# Product brief: microwave plasma system for growing diamond

**Who and why**
- Research institutes and small producers grow diamond from gas, on seed crystals or whole wafers.
- They want one self-contained machine that runs for days without an operator beside it.

**Growth**
- One standard 100 mm wafer, 0.525 mm thick, or seeds in its place
- At least 4 µm an hour over the whole wafer
- Growing face at 800 to 1000 °C, measured throughout the run
- Up to 5 mm of diamond in one run, with the growing face kept in place
- Chamber below 1 Pa before the gas comes in; growth at 1 to 25 kPa
- Hydrogen to 800 sccm and methane to 80 sccm, with small doses of argon, nitrogen and oxygen

**Use**
- Wafer changed by hand, without tools, 750 to 1250 mm above the floor
- Plasma in view during the run

**Safety**
- Hydrogen leaving the machine stays below its 4% flammable limit
- An opened cover or a lost utility stops microwaves and gas without relying on software
- Microwave leakage no more than 50 W/m² at 50 mm
- Chamber surfaces within reach below 60 °C
- A water leak is noticed and stopped

**Site**
- Floor space 1.75 × 2.0 m, height 2.5 m
- No more than 850 kg; moved into place without a crane
- 380 V three-phase, 50 Hz, no more than 22 kW
- Chiller water at 20 to 25 °C and 4 bar, up to 45 L/min, on G3/4
- Process gases on 1/4 inch face seals; compressed air at 6 bar; nitrogen; 100 mm exhaust duct

**Business**
- 100 machines a year
- Premium product: purity and uptime come before price

---

**Ten kilowatts over a 100 mm wafer**

The wafer has an area of 78.5 cm². A 5 kW source would give it 64 W/cm², and a 10 kW source 127 W/cm². For 4 µm an hour over the full face I take 10 kW, at 2.45 GHz. The alternative is 915 MHz. The same chamber would grow by 2450/915, from a 280 mm bore to 750 mm, and the vacuum force on its bottom would rise about sevenfold. That is too much chamber for one 100 mm wafer.

The microwave line is standard WR340 guide: magnetron head, isolator, flexible piece, three-stub tuner, and a converter from guide to coaxial line with a sliding short behind it. The guide wavelength is 173 mm, so the stubs stand 44 mm apart, about a quarter wave. The short travels 60 mm, about a third of the guide wavelength.

This line is about 1.54 m long from handwheel to magnetron. A single cabinet round all of it would shut the chamber in, with its viewports and the tuner behind panels. So I put a 928 × 800 mm bench before the left part of a cabinet 1540 wide, 960 deep and 2000 high. The line runs straight back through the cabinet's front wall. The chamber stands free on the bench, with four viewports round it.

**Keeping the plasma off the quartz**

Something must let microwaves in and keep air out. A quartz plate or bell over the wafer is simple, but the plasma would heat and etch it, and silicon would end up in the diamond. I use a flat quartz ring, 250 × 136 × 12 mm, above a copper antenna. The antenna's 220 mm brim leaves only a 7 mm throat to the chamber's upper flange, so the quartz lies hidden behind it. Gas enters through the middle of the antenna. The coaxial line, 46 mm over 26 mm, carries a single mode up to c/(π × 36 mm) = 2.65 GHz.

Air presses the antenna down with about 1.6 kN over its 143 mm seal circle. I don't want the quartz clamped by that force. The inner conductor's shoulder is therefore drawn up against the converter's cone by a nut on a disc spring. A 1 mm shim, lapped to the measured stack, sets the antenna's height.

**A hot wafer on a cold stage**

I expect half the power, 5 kW, to reach the stage. The stage is water-cooled copper, and the wafer must stay above 800 °C, so the heat has to cross a controlled gap. A molybdenum holder stands on three feet 0.45 mm high, and hydrogen fills the gap. With hydrogen at about 0.32 W/m·K this makes 0.205 K/W: 5 kW × 0.205 = 1025 K above the water. Feet 0.35 mm high would make only 0.164 K/W, and the wafer would stay at about 845 °C.

The stage moves 30 mm up and down to tune the chamber and to sink as the crystal thickens. Its welded bellows has a mean diameter of 49 mm, so vacuum draws it up with 190 N. A stepper with a self-locking Tr8 × 2 screw is rated at 260 N. Sprung contact rings on the stage's flank carry the wall current, so that the gap beside it doesn't become a second cavity.

**Getting the wafer in**

An opening lid would have to lift the antenna, water, gas and waveguide with it. A door in the wall would cut the wall current beside the plasma. I lower the chamber's bottom plate instead, stage and all, by 280 mm into the bench. That leaves 165 mm between holder and chamber neck.

The lift has a 400 W servo with a brake, and a 16 × 5 ball screw: 1.27 N·m × 2π × 0.9 / 5 mm gives 1.4 kN. I estimate nearly 1.4 kN to squeeze the seals and lift the weight. The plate hangs 160 mm in front of two 20 mm shafts, with bushes 164 mm apart: 1400 × 160 / (2 × 164) = 680 N on each, against 882 N rated. The motor's peak would overload them, so the drive's torque limit is part of the design.

**Hydrogen, water and high voltage in one cabinet**

Five gas lines, each with a flow controller between two normally shut valves, sit in an exhausted steel box. Its 100 mm flue also draws from under the cabinet's roof, and a detector watches each space. A 16 m³/h vane pump evacuates the chamber, and 35 L/min of nitrogen dilutes what it pumps.

Guard switches on the lift-off panels and the door feed a safety controller. With water, air, purge and vacuum switches it holds back microwaves and gas through relays, whatever the PLC asks.

Six water circuits of 6.5 L/min take 39 L/min, which 15 kW warms by 5.5 K. The chamber has a jacket with a 3 mm water gap. Kerbs gather drips under the joints inside bench and cabinet, and any of three leak sensors shuts the feed valve.

**Made a hundred times a year**

A hundred machines don't pay for moulds or dies. The frame is sawn steel tube with 2 mm walls, welded in a jig. Panels are 1.5 mm steel, cut or punched flat and folded to trays. Chamber shells are rolled 304L and flanges turned, and their vacuum seams are welded from inside. Most copper parts are turned and vacuum-brazed. Lift plates are milled aluminium, and the guides are sawn from extruded section. I buy the generator, isolator, pump, valves, gauges, flow controllers, pyrometer, drives, ball screw and castors.

The frame comes first. The stage and both lifts are built aside and lowered in from above. Bench top, chamber, antenna with window, and lid follow. The microwave line is then built from the magnetron forward, and the converter drops over the coaxial line. Vacuum, gas, electrics and water come next, and the lift-off panels last.

**Check against the brief**

The model that follows doesn't yet have the changes named under Exhaust and Leak stop. They hold up its release.

- **Space:** met. Over hinges, louvres and switch handle it takes 1560 × 1785 mm, and 2261 mm to the top of the signal tower; 1750 × 2000 and 2500 mm are allowed.
- **Mass and moving:** met on my estimate of about 730 kg against 850, on six castors.
- **Mains:** met. √3 × 380 V × 28 A = 18.4 kW, under the 22 kW.
- **Water supply:** met by calculation for the flow, 39 of 45 L/min, but not shown for the pressure. The stage's 6.7 m of hose, 5.5 mm in bore, alone lose about 3.1 of the 4 bar. The loss in its fittings and channels has to be worked out, and the hose widened if the rest doesn't cover it.
- **Site connections:** met, with G3/4, 1/4 inch face seals, an 8 mm air hose, two nitrogen inlets and a 100 mm flue. The pump's exhaust leaves by a KF25 flange at the rear, and has to be piped to the duct.
- **Gas flows:** met. The controllers reach 1000 sccm of hydrogen and 100 of methane, for 800 and 80.
- **Wafer and 5 mm of growth:** met. The pocket is 100.6 mm wide, and the stage has 30 mm to sink.
- **Loading:** met. The holder comes down to 860 mm, and the panel has hand latches.
- **Plasma in view:** met, through four viewports.
- **Temperature:** not shown yet, though the pyrometer measures the whole range. By my sum full power gives about 1050 °C; 1000 °C needs 4.8 kW into the stage, where feet of 0.35 mm would need 5.9 kW. But the 5 kW is a guess, and pure hydrogen at the gap's mean of some 800 K conducts 0.38 W/m·K, which would give only about 890 °C. Before release the heat into the stage has to be measured, and the feet's height set by it. 800 °C takes 3.8 kW, so the growth rate has to be tested at 7.6 kW of microwaves too.
- **Growth rate, base pressure, growth pressure and days of running unattended:** to be tested.
- **Exhaust:** met by calculation for steady growth, but with too little margin. At full flow and the purge switch's lower limit, 1.1 / 31.1 = 3.5%; the trade keeps to a quarter of the limit, 1%. That takes 1.1 / 0.01 − 1.1 = 109 L/min of nitrogen, most of it fed in behind the pump and proved by a flow switch of its own. Missed when the chamber is emptied: from 25 kPa the pump can draw 267 × 25 / 101 = 66 L/min of hydrogen. The PLC therefore keeps the isolation valve shut and lets the hydrogen out through the bypass valve at no more than 1.1 L/min, down to 0.4 kPa, where the pump itself draws only 267 × 0.4 / 101 = 1.1 L/min. But only software holds it to this: both valves must also shut through a relay if the nitrogen behind the pump fails. The inlet for that nitrogen, its switch and this relay have still to be worked out.
- **Interlocks:** met. An opened door or lift-off panel stops microwaves and gas, and so does lost water, air, purge nitrogen or exhaust. The switches for water flow, air pressure, purge flow and exhaust draught each drop both relays; with one relay each, lost water would stop only the microwaves, and lost purge nitrogen or exhaust only the gas. The screwed panels have no switch and need none, as their screws are reached only from inside, past a guarded panel or door.
- **Leak stop:** partly missed. The joints above the bench top have no kerb or leak sensor under them. The bench top needs a raised rim, seals in its hose and cable holes and under the base flange, and a fourth sensor that shuts the feed valve.
- **Microwave leakage and surface temperature:** to be tested.
- **Price:** not costed.

I accept some weak spots. Each loading means lifting off a panel of about 8 kg and reaching 400 mm in, under a rail. The lift has next to nothing to spare at its rated torque. For the few seconds of shutting, the drive may go above that, but its limit must stay below the 1.8 kN that the bushes bear. I expect ignition to work only with the stage between about 10 mm below and 4 mm above its middle. The pump's rubber feet are fairly stiff, and I estimate that half its shaking reaches the frame.

design.py (build123d, millimetres) builds the pieces and their assembly, and ends with product, the parts list, where each made piece names the folder of its shop programs. Its other words: bodies: what moves as one, the first standing still; joins: how the copies of a body hold; joints: a tree, each at 0 in the pose drawn; after: joints that move first; holds_by: the pair that keeps a setting, or hand, or load; lifts_off: kept on by its weight, or free to be pulled out; stops: copies that meet at the end of a range; couples: gears, screws, belts and cables; springs: their two ends; cables: drawn only; order: each copy with the way it comes from, and how far; show: about six seconds of the product at work; along: threaded on before the wire is fixed; in_place: wound, tied or threaded where it sits; yearly: how many are made in a year; spec: the ratings, loads, sizes and flows of such a product; turn: leaves its place by turning; aside: pushed off its place meanwhile; drives: what moves each axis; tools: tool points with their payload; unit: two parts of one bought reducer or screw; harnesses: wires and cables with their ends, holds and runs, cut to length. Part 1 of 12:

FILE: design.py
"""Microwave plasma CVD system for diamond growth: 10 kW at 2.45 GHz, wafers to 100 mm.

x runs from the left side, y from the cabinet's front (the bench stands at -y), z from the floor.
"""
import math
from functools import cache
from itertools import combinations, pairwise

from build123d import *


# Frame
WIDTH, DEPTH, HEIGHT = 1540, 960, 2000
BENCH_W, BENCH_D, BENCH_H, BENCH_T = 928, 800, 1117, 20
POST, NARROW_POST, RAIL_H, BEARER, TUBE_WALL, TUBE_R = 60, 30, 100, 40, 2, 4
FRAME_Z, ROOF_T, FLOOR_T, FLOOR_EDGE = 118, 2, 3, 32
FRAME_TOP = HEIGHT - ROOF_T
SILL_Z, LINTEL_Z = FRAME_Z + RAIL_H, FRAME_TOP - RAIL_H
UNDER_BENCH = BENCH_H - BENCH_T
BENCH_RAIL_Z = UNDER_BENCH - RAIL_H
WAIST_Z = 1187
SERVICE_Z, SERVICE_DEPTH = 378, 30  # service plates at the rear
# Their bulkhead holes (x from the middle, diameter): five gases, purge, water in and out, pump exhaust, air, vent gas; mains, network
WATER_SERVICE = [*[(-326 + 60 * k, 15) for k in range(5)], (0, 12.5), (90, 42), (180, 42), (300, 42), (370, 20.5), (-43, 12.5)]
POWER_SERVICE = [(-160, 32.5), (160, 22.5)]
SWITCH_AT, SWITCH_WINDOW = (1375, 953, 1200), 96  # the main switch stands at hand height by the right rear corner
SWITCH_BRACKET_W, SWITCH_BRACKET_ENDS, SWITCH_TIES = 140, (-650, 70), (80, -280, -610)
EARTH_BAR, EARTH_BAR_X, EARTH_WAYS = (20, 80, 12), -240, (-25, 0, 25)
MIDDLE_X = BENCH_W - POST
LEFT_BAY, RIGHT_BAY, WALL_BAY = MIDDLE_X - POST, WIDTH - POST - BENCH_W, MIDDLE_X - NARROW_POST
SIDE_BAY, BENCH_BAY = DEPTH - 2 * POST, BENCH_D - POST
FLOOR_Z, SHELF_Z = SILL_Z + FLOOR_T, WAIST_Z + RAIL_H + FLOOR_T
CASTOR_IN, CASTOR_MID_Y, FOOT_PLATE, FOOT_T = 110, -70, 180, 8
CASTOR_H = FRAME_Z - FOOT_T
CASTOR_PAD_X, CASTOR_PAD, CASTOR_WHEEL, CASTOR_WHEEL_D, CASTOR_THUMB_Z = 14, (74, 16), (-55, 0, 33), 50, (58, 80)
CASTOR_RACE, CASTOR_SPINDLE, CASTOR_PITCH, CASTOR_TRAVEL = 6, 16, 2, (-6, 12)  # with the pads 8 up, the wheels carry
LUG, BENCH_LUG_T, LUG_T = 60, 10, 6  # corner lugs under the bench top, and the plate of the lighter tabs
CLINCH_HOLES = {4: 5.4, 6: 8.7}  # for self-clinching nuts in roof, shelf, floor and service plate

# Panels
SHEET, TRAY, GAP, FIXED_GAP, FIXING_DEPTH = 1.5, 20, 2, 1.5, 12
SILL_GAP, HEAD_GAP, HINGE_GAP = 3, 4, 4
PIN_IN, PIN_DEPTH, PIN_FOOT = 120, 11, 10  # pins under the lift-off panels
LATCH_W, LATCH_L, LATCH_DROP, LATCH_IN, DOOR_LATCH_IN, LATCH_THREAD, LATCH_PEG = 28, 94, 79, 80, 118, 19, 60
KEEPER_H, KEEPER_T, CAM_REACH, CAM_GRIP = 40, 6, 45, 15
PANEL_TAB, SILL_TAB, TAB_H, STRAP_L = (-200, 120), (-60, -26), 13, 230  # each panel's earth strap, from the middle of its sill
HIGH_TAB, LONG_STRAP_L = 480, 1000  # on the lift-off panels
GUARD_DROP, GUARD_TAB_W, GUARD_TAB_DEPTH, GUARD_MAGNET, GUARD_GAP, GUARD_L = 30, 30, 26, (16, 6), 3, 36  # interlocks under the head rails
GUARDS_X, DOOR_GUARD_Y = (250, -200, 200, 280, -280, -280, 220, -120), 260  # from the middle of each panel
LOUVRE_L, LOUVRE_W, LOUVRE_H, LOUVRE_ROWS, LOUVRE_PITCH, LOUVRE_APART = 90, 22, 9, 7, 83.5, 168
LOUVRE_Y, VENT_Z, FAN_Y, FAN_APART = 446, 705, 722, 500
GRILLE_RADII, GRILLE_SLOT, GRILLE_BARS = (62, 48, 34, 20), 8, (7, 5)
HINGE_Z, HINGE_L, HINGE_D = (385, 1015), 50, 10
EARTH_SCREW = (144, 584)
WALL_SEAM_Z = 1425
WALL_FIXINGS_Z, CONTROL_FIXINGS_Z = (1150, 1370, 1480, 1840), (300, 800, 1140, 1820)
COLLAR_W, COLLAR_H, COLLAR_T, COLLAR_SCREWS = 180, 144, 5, (162, 124)

# Controls, as x and z on the cabinet's front
SCREEN, SCREEN_SIZE, SCREEN_VIEW, SCREEN_BODY, SCREEN_SCREWS = (1164, 1612), (408, 278), (336, 200), (370, 240), (390, 260)
BADGE, BADGE_SIZE = (1395, 1836), 110
SELECTOR, STOP_BUTTON, LEGENDS = (1431, 1660), (1431, 1535), [(1431, 1702), (1431, 1607)]
USB_SOCKETS, BUTTON_HOLE = [(987, 1016), (987, 932)], 22.3
FLAP, FLAP_SIZE, FLAP_OPENING, FLAP_OFF, FLAP_T = (1204, 1344), (484, 160), (450, 124), 4, 5
FLAP_HINGES, FLAP_AXIS, FLAP_LEAF, FLAP_MAGNET = 350, (-84.5, 5), 13, 71
PULL_SIZE, PULL_Y = (90, 34), 43
FLAP_STAYS, FLAP_STAY_T, FLAP_STAY_R, FLAP_HOOK, FLAP_OPEN = 470, 4, (70, 86), (8, 12), 90  # two quadrants hook behind the panel and hold the open flap level
FLAP_SLOT = (FLAP_STAY_T + 2, 32)  # the hook passes it while the hinges are unscrewed
POCKET_DEPTH = 120
TOWER, TOWER_SCREWS = (1460, 45), 35
TOWER_LEAD, SCREEN_SOCKETS, SCREEN_SOCKET_DEPTH = (-16, 24), {"usb1": -160, "usb2": -130, "lan": -100, "supply": -70}, 30
MOUSE = (790, -122)
MOUSE_ROWS = [(-56, 13, 7), (-46, 24, 17), (-22, 29, 30), (10, 31, 38), (36, 28, 32), (50, 19, 20), (56, 8, 8)]
MOUSE_LEAD = 665
MOUSE_WAY = [(690, -112, 1120), (640, -70, 1120), (640, -25, 1121), (685, -12, 1132), (747, -10, 1145), (845, -10, 1121), (915, -12, 1121),
             (938, -20, 1104), (955, -79, 1063), (980, -80, 1025)]

# Reactor; levels are heights over the floor
AXIS_X, AXIS_Y = 322, -400
FLANGE_D, JACKET_D, JACKET_T = 320, 300, 3
BASE_TOP, JACKET_Z, JACKET_TOP, LID_Z, LID_TOP = 1136, 1156, 1250, 1279, 1312
CAVITY_D, CAVITY_T, FLANGE_BORE, WALL_SEAT, BOLT_CIRCLE = 280, 4, 264, 2, 298  # the water runs at 0.4 m/s in a gap of 3
NECK_D, NECK_T, NECK_FLANGE_T, NECK_Z, STUB_Z, STUB_FACE, BENCH_HOLE = 180, 5, 12, 1025, 1054, 132, 274
NECK_LEAD_IN = (2, 7.5)  # 15 degrees lead the platform in, and press its contact ring into the groove
CAVITY_SCREW_ACCESS = 16  # holes in the bench top, through which the cavity's screws are tightened and taken out
BASE_CHANNEL_R, BASE_CHANNEL, BASE_COVER_W, BASE_WATER_ANGLES = 108, (12, 7), 18, (124, 150)  # water under the cavity's floor, in and out
BASE_SWEEP = 360 + BASE_WATER_ANGLES[0] - BASE_WATER_ANGLES[1]
GAUGE_ANGLES, PUMP_ANGLE = (0, 35, -35), 180
BYPASS_ANGLE, VACUUM_SWITCH_ANGLE, RELIEF_ANGLE, TUBE_STUB_L, TUBE_SOCKET = 142, 245, 295, 41, 15  # 1/4 inch stubs on the neck
HOLDER_TOP = 1140  # all sight lines meet here
VIEW_ANGLES, VIEW_TILT, VIEW_FACE, VIEW_L, VIEW_CLAMP_TURNS = (270, 0, 90, 180), 20, 203, 55.5, (50, -60, 270, 270)
PYRO_ANGLE, PYRO_TILT, PYRO_FACE, PYRO_L, PYRO_TUBE = 20, 30, 204, 44, 19
CF16_KNIFE = [(10.7, 0), (10.7, -1.2), (9.15, -0.65), (9, -1.2), (8, -1.2)]
JACKET_PORTS, BOSS_L = [(153, 1172), (135, 1234)], 14  # water in below and out above
BLEED_ANGLE, BLEED_Z, BLEED_D = 120, 1257, 2  # lets the air out from under the upper flange
BAFFLE_ANGLE, BAFFLE_T, SEAM_ANGLE = 144, 3, 110  # the baffle sends the water once round the wall
SLIP, ROLLED_SLIP = 0.1, 0.3  # play on the diameter in sockets that are welded or brazed
CORD, GROOVE_W, GROOVE_H, STRETCH = 3.5, 4.6, 2.7, 0.8  # vacuum O-rings, squeezed 23%
BASE_SEAL, BOTTOM_SEAL, BELLOWS_SEAL, OUTER_SEAL, INNER_SEAL = 272, 200, 52, 238, 138  # their bores
SHIELD_SEAL, SHIELD_CORD, SHIELD_GROOVE = 215, 2.5, (3.4, 2)  # the loading joint's microwave gasket
CONTACT_COIL, CONTACT_WIRE, CONTACT_SQUEEZE, CONTACT_BITE, CONTACT_GROOVE = 3, 0.25, 0.4, 0.02, 3.4  # canted-coil rings carry the wall current across sliding and plugged joints
ON_SHAFT, IN_BORE, CONTACT_GRIP = -1, 1, 0.03  # free, a ring is so much smaller than the root of its groove, or larger
CUT_OUT, CUT_OUT_H, CUT_OUT_STUD = (0, -127), 14, 6  # under the base flange
WINDOW_D, WINDOW_BORE, WINDOW_T, WINDOW_GAP, LEDGE_Z, LEDGE_BORE = 250, 136, 12, 0.3, 1263, 232
SEAT_R, CLAMP_R, THROAT_R = 2.5, 2, 6  # the edges under the window, over it, and under the ledge
CLAMP_Z = LEDGE_Z + WINDOW_T + 2 * WINDOW_GAP
ANTENNA_D, ANTENNA_TIP, ANTENNA_PLATE_T, ANTENNA_CAP, ANTENNA_SCREWS, CONDUCTOR_SOCKET = 156, 1215, 7, (106, 10), 122, 8
ANTENNA_PLATE_D = 160  # it laps the quartz 2 further than the cone does, which keeps the ring's own resonance off 2.45 GHz
ANTENNA_NOSE, ANTENNA_BLEND, BRIM_D, BRIM_Z, BRIM_T = 94, 30, 220, 1245, 10  # they tune the cavity to 2.45 GHz with the stage at mid travel and just under it
LID_ROOM_Z, CHANNEL_W, CHANNEL_H, COVER_W, COVER_T = 1292, 24, 8, 30, 6
INNER_CHANNEL, OUTER_CHANNEL, OUTER_SWEEP, LID_INLET_ANGLE = 72, 124, 265, JACKET_PORTS[1][0]
JUMPER_X, JUMPER_H, JUMPER_BEND, JUMPER_KNEE, JUMPER_RISE, JUMPER_SEAT = 103, 27, 20, 32, 30, 4  # its span, height and radius, where it starts to rise and at what angle, and its end under the cover's face
GALLERY_R, GALLERY_W, GALLERY_COVER_W, GALLERY_ANGLE, JETS, JET_D = 98, 8, 14, 158, 24, 1.5  # 300 L/min of air cool the window
COAX_D, COAX_BORE, COAX_FLANGE, COAX_SCREWS, COAX_FOOT = 70, 46, 104, 88, 6  # the bore carries one mode only, up to 2.7 GHz
COAX_SPIGOT, CONTACT_IN = 56, 3.5  # the outer conductor reaches through the guide's wall; the contact rings lie so far from its inside
CONDUCTOR_D, CONDUCTOR_BORE, CONDUCTOR_END, CONDUCTOR_TOP = 26, 21, 24, 1576
CONE_TOP, CONE_FLANGE_T, CONE_SCREWS, NUT_TOP = 1527, 9, 86, 1552
CONE_DROP, SHOULDER_D, SHIM_T, NUT_LAND = 20, 32, 1, 9  # the nut draws the conductor's shoulder against the cone's tip
DISC_SPRING, DISC_SPRING_FREE, DISC_SPRING_H, DISC_SPRING_SINK = (56, 28.5, 3), 4.3, 3.8, 3.3  # DIN 2093 A56, sunk in the cone under the nut
NUT_Z = CONE_TOP - DISC_SPRING_SINK + DISC_SPRING_H
HEAD_Z, HEAD_TOP, HEAD_D, HEAD_FLAT, HEAD_PORTS, HEAD_ELBOW_DROP = 1563, 1637, 38, 17, (1584, 1612), 50
HEAD_SEALS, HEAD_SCREW_Z, HEAD_SCREW_ANGLES, DIVIDER_Z, DIVIDER_TOP = (1572.5, 1630), 1567.5, (40, 160), ANTENNA_TIP + 16, 1602
FEED_D, FEED_WALL, FEED_Z, FEED_TOP, COUPLING_Z, COUPLING_SEAL = 12.7, 3, ANTENNA_TIP + 3, 1730, 1700, 8
FEED_CLIP_Z, FEED_GROOVE = HEAD_TOP - 2, (11.9, 1)  # a circlip holds the head down against the water's 130 N
GAS_D, GAS_Z, GAS_START, GAS_X, GAS_BEND = 6.35, 1883, 1762, 309, 18
FILTER_Y, FILTER_L, FILTER_SOCKET = -137, 186, 15
G18, G14, G34 = 9.73, 13.157, 26.44  # pipe threads, ISO 228
PITCHES = {3: 0.5, 4: 0.7, 5: 0.8, 6: 1, 8: 1.25, 10: 1.5, 12: 1.75, G18: 0.907, G14: 1.337, G34: 1.814}
HOSE_D, HOSE_BORE, FITTING_L = 8, 5.5, 22
ELBOW_H, ELBOW_D, ELBOW_STOP, ELBOW_REACH = 15, 15, 5, 23.5
JACKET_HOSE_R = JACKET_D / 2 - JACKET_T + BOSS_L + ELBOW_H
BENCH_HOSES = [(JACKET_HOSE_R, JACKET_PORTS[0][0]), (205, 126), (258, 128), (232, 128)]  # radius and angle behind the cavity
PYRO_CABLE_HOLE, WINDOW_AIR_HOLE = (185, 225), (-210, 112)

# Waveguide WR340 with CPR340 flanges; y from the reactor's axis
GUIDE_Z, GUIDE_BORE, GUIDE_W, GUIDE_H, GUIDE_R = 1427, (86.36, 43.18), 100, 62, 3
WG_FLANGE, WG_FLANGE_T = (138.2, 95.3), 10
WG_HOLES = [(x, s * 38.1) for s in (-1, 1) for x in (-34.14, 0, 34.14)] + [(s * 59.53, y) for s in (-1, 1) for y in (-17.04, 17.04)]
GUIDE_END, TUNER_Y, WALL_Y = -186, 118, 410
ISOLATOR_Y, LAUNCHER_Y = 560, 800
FLEX_CUFF, FLEX_PITCH, FLEX_DEPTH = 21, 9, 3
AIR_OUTLETS, AIR_OUTLET_D, AIR_OUTLET_PITCH = 12, 4, 10  # the window's air leaves through the tuner's floor; below cut-off
SADDLE_D, SADDLE_FLATS, LOWER_SADDLE_T, UPPER_SADDLE_T, TIE_X, TIE_Y = 152, 116, 10, 12, 59, (-28, 28)
RIB, RIBS_Y = (8, 10), (-140, -84)  # upright bars on the converter's right wall, in line with the cage's bolts
SADDLE_Z, SADDLE_TOP = GUIDE_Z - GUIDE_H / 2 - LOWER_SADDLE_T, GUIDE_Z + GUIDE_H / 2 + UPPER_SADDLE_T
WATER_BAR, WATER_BAR_X, WATER_BAR_Y, TIE_SINK = (34, 24), -73, (-145, 55), 8
SEAM_W, SEAM_DEPTH = 0.8, 0.5  # the lines along the tuner's guide and round its block
TUNER_BLOCK, STUB_Y, STUB_PITCH, STUB_D, STUB_L, STUB_KNOB_Z, STUB_NUT_H = (66, 164, 38), 267, 44, 16, 88, 1527, 12
BLOCK_TOP = GUIDE_Z + GUIDE_H / 2 + TUNER_BLOCK[2]
STUB_TRAVEL, STUB_OUT = 10, BLOCK_TOP - STUB_KNOB_Z + STUB_L + STUB_NUT_H  # further in, and right out
STUB_TIP, STUB_HOLE = (14.6, 30), 15.2  # the plain end, which passes through the thread and runs in a contact ring in the guide's wall
SHORT_FACE, SHORT_TRAVEL, SHORT_PITCH, SHORT_STOP, QUILL_SLOT = -90, 30, 1.5, 12, (8.6, 3.5)
PLUNGER_GAP, SLIDER_GAP, SLIDER_T, SLIDER_SCREWS = 0.6, 0.15, 3, 56  # to the guide's walls on each side
END_WASHER_T = 3  # on the handwheel
PLUNGER_LAND, QUILL_D, QUILL_Z, QUILL_L, QUILL_THREAD, SPINDLE_D, SPINDLE_L = 20, 22, 44, 106, 24, 12, 112
HOUSING_L, HOUSING_T, HOUSING_SCREWS, SHORT_CAP_T, SHORT_CAP_SCREWS = 112, 7, (76, 52), 5, 40
HOUSING_BOX_L = 52
SPINDLE_SEAT = HOUSING_L - 16  # two bearings 6001
HANDWHEEL_D, HANDWHEEL_L, HANDWHEEL_FACE = 104, 44, 38
MAGNETRON_FEET = [(x, LAUNCHER_Y + y) for x in (-135, 135) for y in (80, 370)]

# Pyrometer stand
STAND, STAND_SIZE, STAND_T, STAND_SCREWS = (630, -366), (176, 200), 12, (140, 164)
PYRO_POST, POST_D, PYRO_POST_TOP, MOUNT_Z, MOUNT_H, PYRO_W = (282, -64), 12, 1384, 1204, 102, 56
PYRO_SCREWS, SLIDE_SCREWS = [(x, z) for x in (249, 269) for z in (1240, 1290)], 50
MOUNT_X, MOUNT_FRONT, MOUNT_WING, MOUNT_SET_Z = (-22, 24), -20, (-41, 27), 14  # from the post's foot; the wing's reach and underside
CHEEK_T, CHEEK_Y = 8, (134, 46)  # the bracket's cheek guards the pyrometer's back and plug; its reach below and above
SLIDE_AT, SLIDE_BOSS = (AXIS_X + 273, AXIS_Y + 28), 76
SLIDE_FOOT, SLIDE_BASE, SLIDE_SADDLE, SLIDE_TABLE = (66, 10), (80, 20), (76, 42), (88, 54)  # side of each plate, and its top over the stand
SLIDE_GAP, SLIDE_PLAY, DOVETAIL, SLIDE_LUG = 2, 0.05, (54, 6), (10, 8)  # the lugs are the screws' nuts, and end the travel
SLIDE_TRAVEL, SLIDE_SCREW_D, SLIDE_PITCH, SLIDE_SCREW_L, MICROMETER_AT = 10, 5, 0.5, 54, (20, 34)

# Stage and lifts
STAGE_D, STAGE_Z, STAGE_TOP, STAGE_SPIGOT, STAGE_OPENING, STAGE_TRAVEL = 110, 1108, 1132, 104, 122, 30
WAFER_D, WAFER_T, WAFER_POCKET, HOLDER_GROOVE, HOLDER_VENT = 100, 0.525, (100.6, 0.6), (90, 70, 1.3), 2
HOLDER_D, HOLDER_GAP, HOLDER_FEET, HOLDER_FOOT_W, HOLDER_BAY = 108, 0.45, (60, 180, 300), 2, 106  # the feet's angles and width; degrees from one to the next
HOLDER_BAYS = [a + (360 / len(HOLDER_FEET) - HOLDER_BAY) / 2 for a in HOLDER_FEET]
BOTTOM_D, BOTTOM_T, PLATFORM_D, PLATFORM_TOP, SURROUND_D, GUIDE_RING = 230, 25, 150, BASE_TOP, 158, (45, 14)
PLATFORM_CHANNEL, PLATFORM_WATER, STEM_PORT_ANGLE = (7, 10), 136, 315
SKIRT_Z, SKIRT_BORE, STAGE_LEAD_IN, RIM_CONTACT_Z, PLATFORM_VENT = 1062, 96, (0.7, 2.5), 1129, (4, 1042)
PLATFORM_BORE, PLATFORM_BORE_Z, STAGE_CONTACTS_Z = STAGE_D + 1, 1090, (1122, 1109, 1096)
STAGE_BASE, STAGE_BAFFLE, SPIRAL_Z, SPIRAL_PITCH, SPIRAL_HALF_TURNS, SPIRAL_CHANNEL = (102, 8), (84, 4), 15, 9, 9, (6, 5)
BOTTOM_Z = NECK_Z - BOTTOM_T
STEM_D, STEM_LAND, STEM_THREAD, STEM_FOOT, STEM_BORE, STEM_Z, STEM_SOCKET, LANCE_Z = 35, 30, 27, 24, 18, 836, 5, 846
BANJO_D, BANJO_FLAT, BANJO_Z, BANJO_H, BANJO_SEALS, BANJO_GALLERY, STEM_GROOVE = 48, 22, 842, 26, 19, (30, 11), (22.9, 1.3)
STEM_PORT_Z, STEM_PORT_D, STEM_WAIST = BANJO_Z + BANJO_H / 2, 7, 22.6
BELLOWS_D, BELLOWS_BORE, BELLOWS_END, BELLOWS_SCREWS = 59, 39, 12, 76
YOKE_Z, YOKE_T, YOKE_NOSE, ROD_X, ROD_SOCKETS, STEPPER_Y = 880, 15, -80, 80, (5, 3), -62
BELLOWS_Z, BELLOWS_TOP = YOKE_Z + YOKE_T + BELLOWS_END, BOTTOM_Z - BELLOWS_END
TABLE_Z, TABLE_W, TABLE_FRONT, LIFT_PLATE_T, CARRIAGE_H, CARRIAGE_DEPTH, CARRIAGE_SCREWS = 785, 236, -92, 20, 170, 60, (86, 36)
TABLE_TOP = TABLE_Z + LIFT_PLATE_T
ROD_L = BOTTOM_Z - TABLE_TOP + sum(ROD_SOCKETS)
LIFT_Y, LIFT_STROKE, SHAFT_X, SHAFT_D, SHAFT_SOCKET, COLLAR_L = 160, 280, 85, 20, 10, 14
DRIVE_Z, MOTOR_Z, PILLARS, HEAD_PLATE_T, HEAD_PLATE_DEPTH, HEAD_PLATE_SCREWS = 450, 367, (230, 90), 30, 44, 90
DRIVE_PLATE = (260, 120)
SCREW_Z = DRIVE_Z + 19
SHAFT_COUPLING, HUB_L, PINCH_SCREW = (40, 44), 14, (6, 14)
HUB_SCREWS = (5, SHAFT_COUPLING[1] - 5)
FLAG, FLAG_SCREWS, LIFT_FLAG_Z, SENSOR_GAP, SENSOR_EARLY = (36, 15, 3), 24, 885, 1, 2  # the limits switch 2 before the stops
SHUT_EARLY = 0.1  # the lift's upper sensor is no limit: the servo shuts the plate by torque, and the sensor proves it shut
SENSOR_RAIL_W, LIFT_RAIL_T, STAGE_RAIL_T, SENSOR_RAIL_SCREWS, SENSOR_SLOT = 40, 3, 6, 20, 10

# Water: six circuits of about 6.5 L/min at 4 bar, from an outside chiller; 15 kW warm it by 5.5 K
CIRCUITS = ["Stage", "Magnetron", "Antenna", "Cavity", "Isolator", "Supply"]
WATER_X = [BENCH_W / 2 - x for x, _ in WATER_SERVICE[6:8]]  # feed and return
HEADER, HEADER_FIRST, HEADER_PITCH, HEADER_FEET, HEADER_SCREWS = (50, 312, 40), 30, 50, (55, 255), 36  # each flow switch can turn between its neighbours
WATER_BRACKET_L, WATER_BRACKET_FLANGE, WATER_BRACKET_T, WATER_BRACKET_SCREWS, WATER_BRACKET_HOLES = 190, 30, 3, 166, 19
FLOW_SWITCH_L, NIPPLE_ENDS, NIPPLE_HEX = 64, (-14, 24), 9
MAIN_VALVE_L, MAIN_VALVE_LEAD, BONDED_SEAL = 58, (-20, 58, 29), (35, 27, 2)
HEADER_Y = DEPTH - SERVICE_DEPTH - MAIN_VALVE_L - BONDED_SEAL[2]
KERB_X, KERB_Y, KERB_H, DRAIN_AT, DRAIN, DRAIN_PROUD = (200, 855), 510, 25, (500, 800), (25, 21, 60), 8  # the sump under the water gear and the supply's fittings, and its overflow
LOW_KERB_H, KERB_SEAM = 15, 0.2  # two more kerbs: under the joints of base flange, stage and platform, and under those of isolator and magnetron
LOW_KERB = [(0, 0), (480, 0), (480, 470), (320, 470), (320, 686), (0, 686)]
BENCH_KERB_AT, SHELF_KERB_AT = (130, -165), (160, 205)
LEAK_AT, BENCH_LEAK_AT, SHELF_LEAK_AT = (510, 660), (480, AXIS_Y), (560, 460)
LEAK_SENSOR, LEAK_LUG, LEAK_LEAD, LEAK_CABLE_X = (26, 16), (20, 3), (20, 10), 650  # diameter and height; reach and height of lug and lead
TWIN_CLIP, TWIN_PITCH, TWIN_H, TWIN_SEAT = (34, 14, 17), 20, 12, 5
BEARERS_Y = (400, 680)  # under the shelf
HOSE_LANES = {"Stage": 110, "Antenna": 160, "Cavity": 210, "Isolator": 500}  # x of each pair of hoses under the frame
LOOP_CLIP_X, LOOP_CLIPS_Y, TABLE_CLIP_Y = 40, (-190, -290), 38
ISOLATOR_LOAD, ISOLATOR_WATER, MAGNETRON_L, MAGNETRON_WATER, SUPPLY_WATER = 230, 50, 400, (60, 90), [(170, -90), (120, -90)]

# Vacuum line
KF16_TUBE, KF25_TUBE, KF25_BORE = 20, 28, 24
KF16, KF25 = (30, 17.2, KF16_TUBE, 16), (40, 26.2, KF25_TUBE, KF25_BORE)  # ISO 2861: flange, recess, tube, bore
KF_RIM, KF_RECESS_DEPTH, KF_SLOPE, KF_WEB, KF25_LEG = 3, 2.5, math.tan(math.radians(15)), 3.9, 50
FORELINE_X = AXIS_X - STUB_FACE - KF_WEB - KF25_LEG
KF16_CLAMP, KF25_CLAMP, KF_CLAMP_H = (30, 22, 45), (40, 32, 55), 16  # flanges, bore, outside
THROTTLE_L, FORELINE_BEND = 60, 60
BYPASS_L, BYPASS_SEAT, BYPASS_COIL, VACUUM_SWITCH_L, RELIEF_L = 84, 1.2, (26, 52), 80, 70  # 1.1 slm at 150 mbar need 0.17 of the seat's 1.1 mm2
BYPASS_R = (FORELINE_X - AXIS_X) / math.cos(math.radians(BYPASS_ANGLE))
THROTTLE_Z = STUB_Z - KF25_LEG - KF_WEB - THROTTLE_L
FORELINE_Z = THROTTLE_Z - KF_WEB - KF25_LEG
FORELINE_Y = AXIS_Y + KF25_LEG + KF_WEB
PUMP_Y, PUMP_FOOT_T, DRIP_TRAY, DRIP_WALL, DRIP_FLOOR = 300, 14, (560, 230, 15), 5, 3  # the tray holds 1.3 L
PUMP_BALLAST, PUMP_GLAND_Z = (-30, 160), 170  # x and z of the gas ballast port, and the height of the motor's gland
SUPPORT_Y, SUPPORT_CAP, PIPE_CLAMP, PIPE_CLAMP_SCREWS, PIPE_CLAMP_SINK = 110, (70, 50, 10), (60, 30, 42), 40, 10  # DIN 3015, light series
THROTTLE_BOX, THROTTLE_BOX_Y, STAY_W, STAY_T, STAY_FLANGE, STAY_SCREWS = (60, 80), -90, 44, 3, 32, (22, 24)
MIST_FILTER, MIST_OUTLET = (80, 30, 170), (70, 130)  # diameter, bottom, top; reach and height of the outlet
EXHAUST_X, EXHAUST_TUBE_Y, EXHAUST_TUBE_L, EXHAUST_PLATE, EXHAUST_SCREWS, KF_STUB_L = BENCH_W / 2 - WATER_SERVICE[8][0], 912, 30, 70, 54, 20

# Supply rack, gas box and electrical plate
RACK_X, RACK_Y, RACK_DEPTH, RACK_INSIDE, RACK_H, ANGLE, ANGLE_T = 1420, 480, 440, 450, 800, 40, 4
SUPPLY_SIZE, RACK_HOLES = (600, 440, 266), (465, 190)  # 19 inch rack, 6 units
SUPPLY_Z = FLOOR_Z + RACK_H / 2
RISER_Y, STICK_PLATE, STICK_FIXINGS = 700, (50, 280, 6), [(-18, -132), (18, 132)]
GAS_BOX_X, GAS_BOX_Y, GAS_BOX, GAS_STICKS, STICK_PITCH = 670, RISER_Y - STICK_PLATE[2], (360, 440, 196), 5, 60
MFC_Y, GAS_BOX_FEET, RELIEF_AT = -20, [(x, z) for x in (-155, 155) for z in (66, 166)], (-30, 140)
GAS_BORE, GAS_TAIL, MANIFOLD_L, MANIFOLD_W, WELD_SOCKET, BULKHEAD_STUB = 4.55, 190, 280, 16, 3, 40
BULKHEAD_TIP, FACE_SEAL_NOSE = 26, (12.2, 4.8, 0.4)  # face seal 1/4 male: diameter, length, and the height of its bead
GASES = {"H2": 1000, "CH4": 100, "Ar": 10, "N2": 2, "O2": 2}  # full scale in sccm
GAS_COVER_T, COVER_LEDGE, COVER_LEDGE_L, GAS_COVER_SCREWS, COVER_SLOTS = 2, (24, 32), 400, (326, 360), (40, 8, 24, 12)  # slots: length, width, pitch, count
# On the gas box's top, from the middle of its back
FLUE_AT, DETECTOR_AT, DRAUGHT_AT, BUS_GLAND_AT, PILOT_AT = (-110, 96), (-10, 56), (60, 56), (160, 136), (60, 146)
FLUE_D, FLUE_T, FLUE_COLLAR_D, FLUE_COLLAR_L, FLUE_LAP, FLUE_OUT, FLUE_FLANGE, FLUE_SCREWS = 100, 1, 97, 40, 25, 40, 140, 122
FLUE_VENTS, FLUE_VENT_D, FLUE_VENT_DROP, ROOF_DETECTOR_AT, DETECTOR_TAB_W = range(45, 360, 90), 14, 16, (800, 600, 1960), 50  # sweep and watch the cabinet under its roof
FLUE_L = HEIGHT + FLUE_OUT - SHELF_Z - GAS_BOX[1] - FLUE_COLLAR_L + FLUE_LAP
FLUE_VENT_Z = FLUE_L - FLUE_OUT - FLUE_VENT_DROP
RISER_CLAMP, RISER_CLAMP_GAP, RISER_CLAMP_SCREWS, RISER_NUT_D, RISER_CLAMPS_Z = (270, 14, 12), 0.4, 180, 6, (WAIST_Z + RAIL_H - BEARER / 2, 740)
RISER_STAY, RISER_STAY_STEM, RISER_TENON, TENON_PLAY = (200, 20), 50, 24, 0.2
TUBE_CLIPS_Y, TUBE_CLIP_H, TUBE_CLIP_SCREW, HANGER_W, HANGER_FOOT, HANGER_T = (150, 650), 7, 11, 20, 60, 4
# Air: from a 6 bar main, 300 L/min lose 0.15 bar in the 8 mm feed, and the regulator holds 5.5 bar for pilots and window
AIR_D, AIR_BORE, AIR_FITTING_L, AIR_ELBOW, AIR_BULKHEAD_L = 4, 2.5, 16, (14, 19), 12
WIDE_AIR_D, AIR_TEE_L, PILOT_TEE = 6, 38, (7, 18, 24)  # the pilot tee: height and reach of its branch, and its length
FEED_BULKHEAD, WINDOW_ORIFICE, PURGE_ORIFICE = (20, 24), 2.8, 1  # the feed's thread and hexagon; the orifices that set the two flows
PURGE_COIL, PURGE_LEAD = (22, 28), (0, 17, 34)  # side and height of the purge valve's coil, and where its lead leaves
GAS_SWITCH, GAS_SWITCH_L, GAS_SWITCH_SOCKET = (24, 56), 74, 8  # their flow switches: side and length of the body, whole length, height of the M8 socket
PILOT_BAR, PILOT_PITCH, PILOT_PORTS, PILOT_GALLERY, PILOT_SCREWS, PILOT_BAR_SCREWS, PILOT_SIDE_Z = (130, 34, 24), 16, 6, (17, 112), 24, 114, 6
PILOT_VALVE, PILOT_COIL = (15, 32, 15), (17, 42)
REGULATOR_AT, REGULATOR_TAB, REGULATOR_W, REGULATOR_NECK = (120, 860, 700), (30, 150, 65), 40, 30  # the tab's ends in x, and its depth
# Mains entry and high-voltage cables
SWITCH_BODY, SWITCH_TERMINALS, SWITCH_PITCH = (70, 72, 90), 60, 16
MAINS_CABLE, SIGNAL_CABLE, LUG_RING = 18.5, 5.3, 1.2  # diameters, and the thickness of a ring terminal
CABLE_BAR_D, CABLE_BAR_BEND = 8, 60
CABLE_BAR_WAY = [*[(x, 575, FLOOR_Z + CABLE_BAR_D / 2) for x in (830, 680)], (680, 575, 1190), (440, 575, 1190), (440, 790, 1190), (440, 790, SHELF_Z - 0.5)]
SUPPLY_SOCKETS = {"high voltage": (80, 70), "head": (30, 70), "earth": (-10, 70), "control": (-70, 70), "mains": (-150, 70)}
HEAD_SOCKETS = {"high voltage": (65, 20), "head": (102, 20), "earth": (110, 80)}
SHELF_WINDOW, SHELF_WINDOW_SIZE, SHELF_CABLE_HOLES, REFLECTION_X = (AXIS_X + 90, 852), (84, 54, 14), [(820, 200), (770, 560), (820, SHELF_LEAK_AT[1])], 150
# Electrical plate
PLATE_Z, PLATE_SIZE, PLATE_T, PLATE_SCREWS = 1590, (896, 560), 2, (872, 480)
DRAWN_COLLARS = {3: 1.3, 4: 1.4}  # their heights
PLATE_X = BENCH_W + FIXED_GAP + PLATE_T
DIN_X, DIN_Y, DIN_H, DIN_LIP, SHORT_DIN_L, END_SCREW = -10, 115, 7.5, 5.5, 320, 20
DUCT_L, DUCT_W, DUCT_H, DUCT_SLOT, DUCT_PITCH, DUCT_ROWS = 600, 40, 60, 12, 20, (230, 0, -230)
UPRIGHT_L, UPRIGHTS_X, SERVO_DRIVE_AT = 500, (DIN_X - 322, DIN_X + 322), (390, -110)
TIE_MOUNT, TIE_MOUNT_H = 19, 5
RJ45, USB_A, USB_PLUG, USB_GRIP, PLUG_PITCH = (11.9, 6.9), (12.2, 4.7), (12, 4.5), 0.04, 3.81
# Units on the rails: width, height, depth, height of the front, depth of the shoulders
DIN_UNITS = {
    "Main breaker": (53.4, 85, 68, 45, 44),
    "Branch breaker": (35.6, 85, 68, 45, 44),
    "Main contactor": (45, 85, 107, 45, 75),
    "Pump contactor": (45, 58, 73, 35, 51),
    "Control supply": (48, 124, 127, 110, 115),
    "Power terminals": (120, 48, 47, 30, 36),
    "Fuse terminals": (80, 90, 60, 45, 40),
    "Safety controller": (45, 100, 115, 80, 95),
    "PLC": (110, 100, 75, 70, 55),
    "Digital module": (70, 100, 75, 70, 55),
    "Analogue module": (70, 100, 75, 70, 55),
    "Stepper drive": (34, 118, 76, 80, 60),
    "Rail end clip": (9.5, 45, 30, 30, 24),
}
DIN_ORDER = [
    ["Rail end clip", "Safety controller", "PLC", "Digital module", "Analogue module", "Rail end clip"],
    ["Rail end clip", "Main breaker", "Power terminals", *2 * ["Main contactor"], *3 * ["Branch breaker"], "Pump contactor", "Control supply", "Fuse terminals",
     "Stepper drive", "Rail end clip"],
]
# Their terminals: side, x, ways, pitch; without a pitch, an RJ45 socket
TOP, BOTTOM, TERMINAL_H, POLE = 1, -1, 34, 17.8
SIDES = {"top": TOP, "bottom": BOTTOM}
TIERS = {"stop": 22, "door": 22, "work": 22, "sides": 38, "bench": 38, "rear": 54, "thermal": 54, "permits": 18, "sump2": 18, "sump3": 18}  # heights of rows that lie in tiers
TERMINALS = {
    "Main breaker": {f"{word}{k}": (side, (k - 2) * POLE, 1, 9) for word, side in SIDES.items() for k in (1, 2, 3)},
    "Branch breaker": {f"{word}{k}": (side, (k - 1.5) * POLE, 1, 9) for word, side in SIDES.items() for k in (1, 2)},
    "Main contactor": {f"{word}{k}": (side, 10 * k - 26, 1, 9) for word, side in SIDES.items() for k in (1, 2, 3)}
    | {f"{word}{k}": (side, x, 1, 5) for word, x in (("mirror", 13), ("a", 19)) for k, side in enumerate(SIDES.values(), 1)},
    "Pump contactor": {"top": (TOP, -9, 2, 7.5), "coil": (TOP, 14, 2, 5), "bottom": (BOTTOM, -9, 2, 7.5)},
    "Control supply": {"out": (TOP, 0, 3, 7.5), "mains": (BOTTOM, 0, 3, 7.5)},
    "Power terminals": {f"{word}{k}": (side, (k - 6.5) * 10, 1, 9) for word, side in SIDES.items() for k in range(1, 13)},
    "Fuse terminals": {f"{word}{k}": (side, (k - 4) * 11, 2, 5.5) for word, side in SIDES.items() for k in range(1, 8)},
    "Safety controller": {"stop": (TOP, -10, 4, 3.5), "door": (TOP, 10, 4, 3.5), "sides": (TOP, 0, 12, 3.5), "rear": (TOP, 0, 8, 3.5),
                          "work": (BOTTOM, 0, 9, 3.5), "bench": (BOTTOM, 0, 12, 3.5), "thermal": (BOTTOM, 0, 2, 3.5)},
    "PLC": {"lamps": (TOP, -40, 5, 5), "selector": (TOP, -20, 2, 5), "leak": (TOP, -1, 7, PLUG_PITCH), "throttle": (TOP, 20, 4, PLUG_PITCH), "gas": (TOP, 40, 4, PLUG_PITCH),
            "lan1": (BOTTOM, -40, 8, 0), "lan2": (BOTTOM, -20, 8, 0), "drive": (BOTTOM, 0, 8, 0), "control": (BOTTOM, 35, 7, 5),
            "permits": (TOP, 40, 4, PLUG_PITCH), "sump2": (BOTTOM, 20, 3, PLUG_PITCH), "sump3": (BOTTOM, 40, 3, PLUG_PITCH)},
    "Digital module": {"outputs": (TOP, 10, 10, PLUG_PITCH), "inputs": (BOTTOM, 0, 16, PLUG_PITCH)},
    "Analogue module": {"gauge": (TOP, -20, 4, PLUG_PITCH), "pirani": (TOP, 0, 4, PLUG_PITCH), "pyrometer": (TOP, 20, 4, PLUG_PITCH),
                        "control": (BOTTOM, -20, 5, PLUG_PITCH), "bypass": (BOTTOM, 0, 4, PLUG_PITCH), "probes": (BOTTOM, 20, 4, PLUG_PITCH)},
    "Stepper drive": {"control": (TOP, 0, 6, 5), "motor": (BOTTOM, 0, 4, 5)},
    "Rail end clip": {},
}
# Interlock board
PCB_AT, PCB_SIZE, PCB_T, PCB_STANDOFF = (150, DIN_Y), (270, 100), 1.6, 30
PCB_HOLES = [(x, y) for x in (-126, -42, 42, 126) for y in (-32, 32)]
# Its plugs J1, J2 and so on: edge, x, and the net of each pin
PCB_PLUGS = {
    "supply": (BOTTOM, -126, "+24V GND SAFE"),
    "status": (BOTTOM, -86, "FLOW1 FLOW2 FLOW3 FLOW4 FLOW5 FLOW6 NO_H2 DRAUGHT AIR LIMIT1 LIMIT2 LIMIT3 LIMIT4 POWER_OK GAS_OK SAFE"),
    "commands": (BOTTOM, -36, "CMD1 CMD2 CMD3 CMD4 CMD5 CMD6 CMD7 CMD8"),
    "control": (BOTTOM, 0, "VACUUM CLEAR VS COIL8 ON READY SET FORWARD REFLECTED"),
    "flow1": (BOTTOM, 38, "VS GND FLOW1 VS GND FLOW2 VS GND FLOW3"),
    "generator": (BOTTOM, 72, "PERMIT1 GND PERMIT2 ON READY SET FORWARD"),
    "flow2": (BOTTOM, 110, "VS GND FLOW4 VS GND FLOW5 VS GND FLOW6"),
    "vacuum": (TOP, -108, "VS GND VACUUM"),
    "lift": (TOP, -70, "VS GND LIMIT1 VS GND LIMIT2 VS COIL7"),
    "stage": (TOP, -32, "VS GND LIMIT3 VS GND LIMIT4"),
    "detector": (TOP, -10, "REFLECTED GND"),
    "cabinet": (TOP, 20, "VS GND CLEAR"),
    "air": (TOP, 43, "VS GND AIR VS GND COOLING"),
    "gas": (TOP, 71, "VS GND NO_H2 VS GND DRAUGHT"),
    "pilots": (TOP, 110, "VG COIL1 VG COIL2 VG COIL3 VG COIL4 VG COIL5 VS COIL6"),
    "purge": (TOP, 4, "VS GND PURGE"),
    "proofs": (TOP, -125, "COOLING PURGE"),
}

# Harnesses
FOOT, HEAD, LEAD_IN, SLOT_LEAD, ANGLED_M12, LONG_PLUG = PLATE_Z - UPRIGHT_L / 2, PLATE_Z + UPRIGHT_L / 2, 40, 32, 24, 42
# The lane of each in the ducts: beside the middle, over the floor, its upright duct, and the height at which it enters this
LANES = {
    "Power": (6, 30, 0, FOOT), "Generator feed": (-7, 46, 0, FOOT), "Pump feed": (12, 48, 0, FOOT), "Panel": (0, 28, 0, HEAD), "Computer": (-12, 34, 0, PLATE_Z),
    "Control": (-7, 14, 1, PLATE_Z), "Servo link": (-12, 38, 1, PLATE_Z), "Water": (-8, 34, 1, FOOT), "Bench": (8, 36, 1, FOOT), "Stage": (-2, 51, 1, FOOT),
    "Generator control": (-5, 44, 1, FOOT), "Detector": (10, 24, 1, FOOT), "Door": (12, 50, 1, FOOT), "Lintel": (-8, 28, 1, HEAD), "Gas box": (0, 40, 1, HEAD),
}
RAIL_UNITS = {"breaker": "Main breaker-1", "mains": "Power terminals-1", "first": "Main contactor-1", "second": "Main contactor-2",
              **{f"branch{k}": f"Branch breaker-{k}" for k in (1, 2, 3)}, "starter": "Pump contactor-1", "supply": "Control supply-1", "fuse": "Fuse terminals-1",
              "stepper": "Stepper drive-1", "safety": "Safety controller-1", "plc": "PLC-1", "digital": "Digital module-1", "analogue": "Analogue module-1"}
SCREENED, MARKED, EARTH_COLOUR = "4x0.25 screened cable", "marker sleeves", "green-yellow"
MAINS_COLOURS = ["brown", "black", "grey", "blue", EARTH_COLOUR]
CABLES = {"2x0.14 cable": 3.5, "4x0.14 cable": 3.9, "2x0.25 cable": 4.2, "2x0.25 thermocouple cable": 4.2, "3x0.25 cable": 4.3, "5x0.25 cable": 5.2,
          SCREENED: SIGNAL_CABLE, "7x0.14 screened cable": 5.5, "4x0.5 cable": 5.7, "4x0.75 cable": 6.5, "3x1.5 cable": 7.1, "4x10 cable": 16.7,
          "5x10 cable": MAINS_CABLE, "Cat6": 6, "USB cable": 4, "coax RG174": 2.8, "coax 20 kV silicone": 10, "4x0.5 chain cable": 5.7, "3x0.25 chain cable": 4.3}

UP, DOWN, LEFT, RIGHT, FRONT, BACK = (0, 0, 1), (0, 0, -1), (-1, 0, 0), (1, 0, 0), (0, -1, 0), (0, 1, 0)
STANDING, HANGING = (Align.CENTER, Align.CENTER, Align.MIN), (Align.CENTER, Align.CENTER, Align.MAX)


# Places and patterns

def at(point, z=UP, x=None):
    """A place whose z axis points along z."""
    return Plane(origin=point, z_dir=z, x_dir=x or (BACK if abs(z[0]) == 1 else RIGHT)).location


def span(length):
    return -length / 2, length / 2


def polar(r, angle):
    return r * math.cos(math.radians(angle)), r * math.sin(math.radians(angle))


def circle(d, count, start=0):
    return [polar(d / 2, start + k * 360 / count) for k in range(count)]


def corners(w, h, centre=(0, 0)):
    return [(centre[0] + i * w / 2, centre[1] + j * h / 2) for i in (-1, 1) for j in (-1, 1)]


def about(centres, points):
    return [(cx + x, cy + y) for cx, cy in centres for x, y in points]


def level(points, z, way=UP):
    """Places at one height, for holes and for what goes into them."""
    return [at((x, y, z), way) for x, y in points]


def radial(angle, r, z, tilt=0):
    """A place on a line that leaves the reactor's axis at height z; its z points outward and its x upward."""
    return Pos(0, 0, z) * Rot(0, 0, angle) * Rot(0, -tilt, 0) * at((r, 0, 0), RIGHT, UP)


def on(base, places):
    return [base * place for place in places]


def front(point, out=0):
    """A place on the cabinet's front."""
    return at((point[0], -out, point[1]), FRONT)


REACTOR = Pos(AXIS_X, AXIS_Y, 0)
GUIDE = Pos(AXIS_X, AXIS_Y, GUIDE_Z)
SHORT = GUIDE * at((0, GUIDE_END, 0), FRONT)
LIFT = Pos(AXIS_X, AXIS_Y + LIFT_Y, 0)
PYRO = REACTOR * Rot(0, 0, PYRO_ANGLE)
BENCH_HOSE_HOLES = [polar(r, angle) for r, angle in BENCH_HOSES]
CAVITY_SCREWS, BASE_PORTS = circle(BOLT_CIRCLE, 8, 22.5), [polar(BASE_CHANNEL_R, angle) for angle in BASE_WATER_ANGLES]
PLATFORM_PORTS = circle(PLATFORM_WATER, 2, STEM_PORT_ANGLE)

ISOLATOR_PORTS = [at((ISOLATOR_LOAD, 0, (LAUNCHER_Y - ISOLATOR_Y + s * ISOLATOR_WATER) / 2), RIGHT) for s in (-1, 1)]
MAGNETRON_PORTS = [at((s * MAGNETRON_WATER[0] / 2, MAGNETRON_WATER[1], MAGNETRON_L), UP, BACK) for s in (1, -1)]
GUIDE_JOINTS = [GUIDE * at((0, y, 0), BACK) for y in (TUNER_Y, WALL_Y, ISOLATOR_Y, LAUNCHER_Y)]
GENERATOR_ELBOWS = on(GUIDE_JOINTS[2], ISOLATOR_PORTS) + on(GUIDE_JOINTS[3], MAGNETRON_PORTS)
SHELF_HOSE_HOLES = [tuple((elbow * Pos(0, 0, ELBOW_H)).position)[:2] for elbow in GENERATOR_ELBOWS]
SENSOR_REACH = FLAG[1] / 2 - SENSOR_EARLY
LIFT_SENSORS_Z = (LIFT_FLAG_Z - LIFT_STROKE - SENSOR_REACH, LIFT_FLAG_Z + FLAG[1] / 2 - SHUT_EARLY)
STAGE_SENSORS_Z = [YOKE_Z + YOKE_T / 2 + s * (STAGE_TRAVEL + SENSOR_REACH) for s in (-1, 1)]
HEADER_PORTS = [(0, -HEADER_FIRST - k * HEADER_PITCH) for k in range(len(CIRCUITS))]
LEAK_SENSORS = [Pos(*LEAK_AT, FLOOR_Z), at((*BENCH_LEAK_AT, FLOOR_Z), UP, BACK), at((*SHELF_LEAK_AT, SHELF_Z), UP, BACK)]
LEAK_SCREWS = [tuple((sensor * Pos(0, LEAK_LUG[0])).position)[:2] for sensor in LEAK_SENSORS]
CONE_TIP = GUIDE_Z + GUIDE_BORE[1] / 2 - CONE_DROP
COAX_CONTACT_Z, CONE_CONTACT_Z = (GUIDE_Z + z for z in span(GUIDE_BORE[1] + 2 * CONTACT_IN))
BYPASS_FOOT = (FORELINE_X, AXIS_Y + polar(BYPASS_R, BYPASS_ANGLE)[1], FORELINE_Z + KF25_BORE / 2 - 1 + TUBE_STUB_L)
TUBE_ANGLES = (BYPASS_ANGLE, VACUUM_SWITCH_ANGLE, RELIEF_ANGLE)
SLIDE = Pos(*SLIDE_AT, BENCH_H + 2 * STAND_T)
POST_SEAT = SLIDE.inverse() * PYRO * Pos(*PYRO_POST, MOUNT_Z)
# Each axis of the cross slide: its x lies along the travel, and its origin on the screw at mid travel
SLIDE_AXES = {"x": Pos(0, -MICROMETER_AT[0], MICROMETER_AT[1]), "y": Pos(MICROMETER_AT[0], 0, MICROMETER_AT[1]) * Rot(0, 0, 90)}
SLIDE_NUTS = {"x": "Slide table-1", "y": "Cross slide-1"}
MICROMETERS = [axis * at((SLIDE_SADDLE[0] / 2, 0, 0), RIGHT) for axis in SLIDE_AXES.values()]
GAS_RUN = math.hypot(AXIS_X - GAS_X, AXIS_Y)
GAS_TURN = Rot(0, 0, math.degrees(math.atan2(AXIS_X - GAS_X, -AXIS_Y)))
SHAFTS, RODS = [(-SHAFT_X, 0), (SHAFT_X, 0)], [(-ROD_X, 0), (ROD_X, 0)]
TIES = [(s * TIE_X, y) for s in (-1, 1) for y in TIE_Y]
STUBS = [(0, STUB_Y + k * STUB_PITCH) for k in (-1, 0, 1)]
STICKS = [(k - (GAS_STICKS - 1) / 2) * STICK_PITCH for k in range(GAS_STICKS)]
BENCH_LUGS = corners(LEFT_BAY - LUG, BENCH_D - 2 * POST - LUG, (BENCH_W / 2, -BENCH_D / 2))
CASTORS = [(x, y) for x in (CASTOR_IN, BENCH_W - CASTOR_IN) for y in (CASTOR_IN - BENCH_D, CASTOR_MID_Y, DEPTH - CASTOR_IN)]
CASTORS += [(WIDTH - CASTOR_IN, y) for y in (CASTOR_IN, DEPTH - CASTOR_IN)]
POST_X, POST_Y = (POST / 2, BENCH_W - POST / 2, WIDTH - POST / 2), (POST / 2 - BENCH_D, POST / 2, DEPTH - POST / 2)

# Openings of the lift-off panels: width, height, and the middle of each sill (x to the right, y up, z outward)
OPENINGS = {
    "Bench front panel": (LEFT_BAY, BENCH_RAIL_Z - SILL_Z, [at((BENCH_W / 2, -BENCH_D, SILL_Z), FRONT)]),
    "Bench side panel": (BENCH_BAY, BENCH_RAIL_Z - SILL_Z, [at((BENCH_W, -BENCH_BAY / 2, SILL_Z), RIGHT), at((0, -BENCH_BAY / 2, SILL_Z), LEFT, FRONT)]),
    "Upper side panel": (SIDE_BAY, LINTEL_Z - WAIST_Z - RAIL_H, [at((WIDTH, DEPTH / 2, WAIST_Z + RAIL_H), RIGHT), at((0, DEPTH / 2, WAIST_Z + RAIL_H), LEFT, FRONT)]),
    "Pump panel": (SIDE_BAY, WAIST_Z - SILL_Z, [at((0, DEPTH / 2, SILL_Z), LEFT, FRONT)]),
    "Wide rear panel": (LEFT_BAY, LINTEL_Z - SERVICE_Z - RAIL_H, [at((BENCH_W / 2, DEPTH, SERVICE_Z + RAIL_H), BACK, LEFT)]),
    "Narrow rear panel": (RIGHT_BAY, LINTEL_Z - SERVICE_Z - RAIL_H, [at((BENCH_W + RIGHT_BAY / 2, DEPTH, SERVICE_Z + RAIL_H), BACK, LEFT)]),
}
VENTS = {"Pump panel": VENT_Z - SILL_Z, "Wide rear panel": 1000, "Narrow rear panel": 340}  # louvres over the sill
SIDE = at((WIDTH, 0, 0), RIGHT)  # on the right side, x is the product's y, and y its z
DOOR_LATCH = (POST + DOOR_LATCH_IN, WAIST_Z - LATCH_DROP)
TOWER_HOLES = about([TOWER], circle(2 * TOWER_SCREWS, 3, 90))
SHELF_NUTS = about([(AXIS_X, AXIS_Y)], MAGNETRON_FEET) + about([(GAS_BOX_X, GAS_BOX_Y)], GAS_BOX_FEET)
FLUE = (GAS_BOX_X + FLUE_AT[0], GAS_BOX_Y + FLUE_AT[1])
FLUE_HOLES = about([FLUE], circle(FLUE_SCREWS, 3, 90))
PILOTS = [(k - GAS_STICKS / 2) * PILOT_PITCH for k in range(GAS_STICKS + 1)]  # the gas valves, and last the isolation valve
PILOT_OUTLETS = [*level([(x, 0) for x in PILOTS[:-1]], 0, DOWN), at((PILOTS[-1], -PILOT_BAR[1] / 2, PILOT_SIDE_Z), FRONT)]
PILOT_INLET, PILOT_VENT = (at((way[0] * PILOT_BAR[0] / 2, -way[0] * PILOT_PORTS, PILOT_GALLERY[0]), way) for way in (LEFT, RIGHT))
GAS_COVER_HOLES = corners(*GAS_COVER_SCREWS)
STAY_AT = (FORELINE_X - THROTTLE_BOX[0] / 2, AXIS_Y + THROTTLE_BOX_Y)
STAY_HOLES = [(-STAY_SCREWS[0], y) for y in span(STAY_SCREWS[1])]
THROTTLE_THREADS = [at((-THROTTLE_BOX[0] / 2, THROTTLE_BOX_Y + y, THROTTLE_L / 2), LEFT) for y in span(STAY_SCREWS[1])]
REGULATOR_PORTS = [at((way[0] * REGULATOR_W / 2, 0, -REGULATOR_W / 2), way, exit) for way, exit in ((LEFT, DOWN), (RIGHT, BACK))]
GAS_SWITCH_PLUG = at((0, GAS_SWITCH[0] / 2, GAS_SWITCH[1] - 6), BACK)
PYRO_SOCKET = at((278, PYRO_W / 2, 90), BACK)
VENT_INLET, BYPASS_LEAD = at((0, -13.5, 34), FRONT), (-BYPASS_COIL[1], 0, BYPASS_L / 2)
FANS = [(FAN_Y, VENT_Z + s * FAN_APART / 2) for s in (-1, 1)]
HINGE_AXIS = (WIDTH + HINGE_D / 2 + 0.5, DEPTH - POST - HINGE_GAP / 2)


# Features that many pieces share

def outline(points, plane=Plane.XZ):
    with BuildSketch(plane) as sketch:
        with BuildLine():
            Polyline(*points, close=True)
        make_face()
    return sketch.sketch


def turn(points, mode=Mode.ADD):
    """Revolves a profile of (radius, z) about z."""
    revolve(outline(points), Axis.Z, mode=mode)


def disc(d, z0, z1, mode=Mode.ADD):
    with Locations((0, 0, z0)):
        Cylinder(d / 2, z1 - z0, align=STANDING, mode=mode)


def bore(d, z0, z1):
    disc(d, z0, z1, Mode.SUBTRACT)


def ring(d, inside, z0, z1, mode=Mode.ADD):
    turn([(inside / 2, z0), (d / 2, z0), (d / 2, z1), (inside / 2, z1)], mode)


def block(xs, ys, zs, mode=Mode.ADD):
    with Locations((xs[0], ys[0], zs[0])):
        Box(xs[1] - xs[0], ys[1] - ys[0], zs[1] - zs[0], align=Align.MIN, mode=mode)


def plate(w, h, r, z0, z1, mode=Mode.ADD, centre=(0, 0)):
    with BuildSketch(Plane(origin=(*centre, z0))) as sketch:
        RectangleRounded(w, h, r)
    extrude(sketch.sketch, z1 - z0, mode=mode)
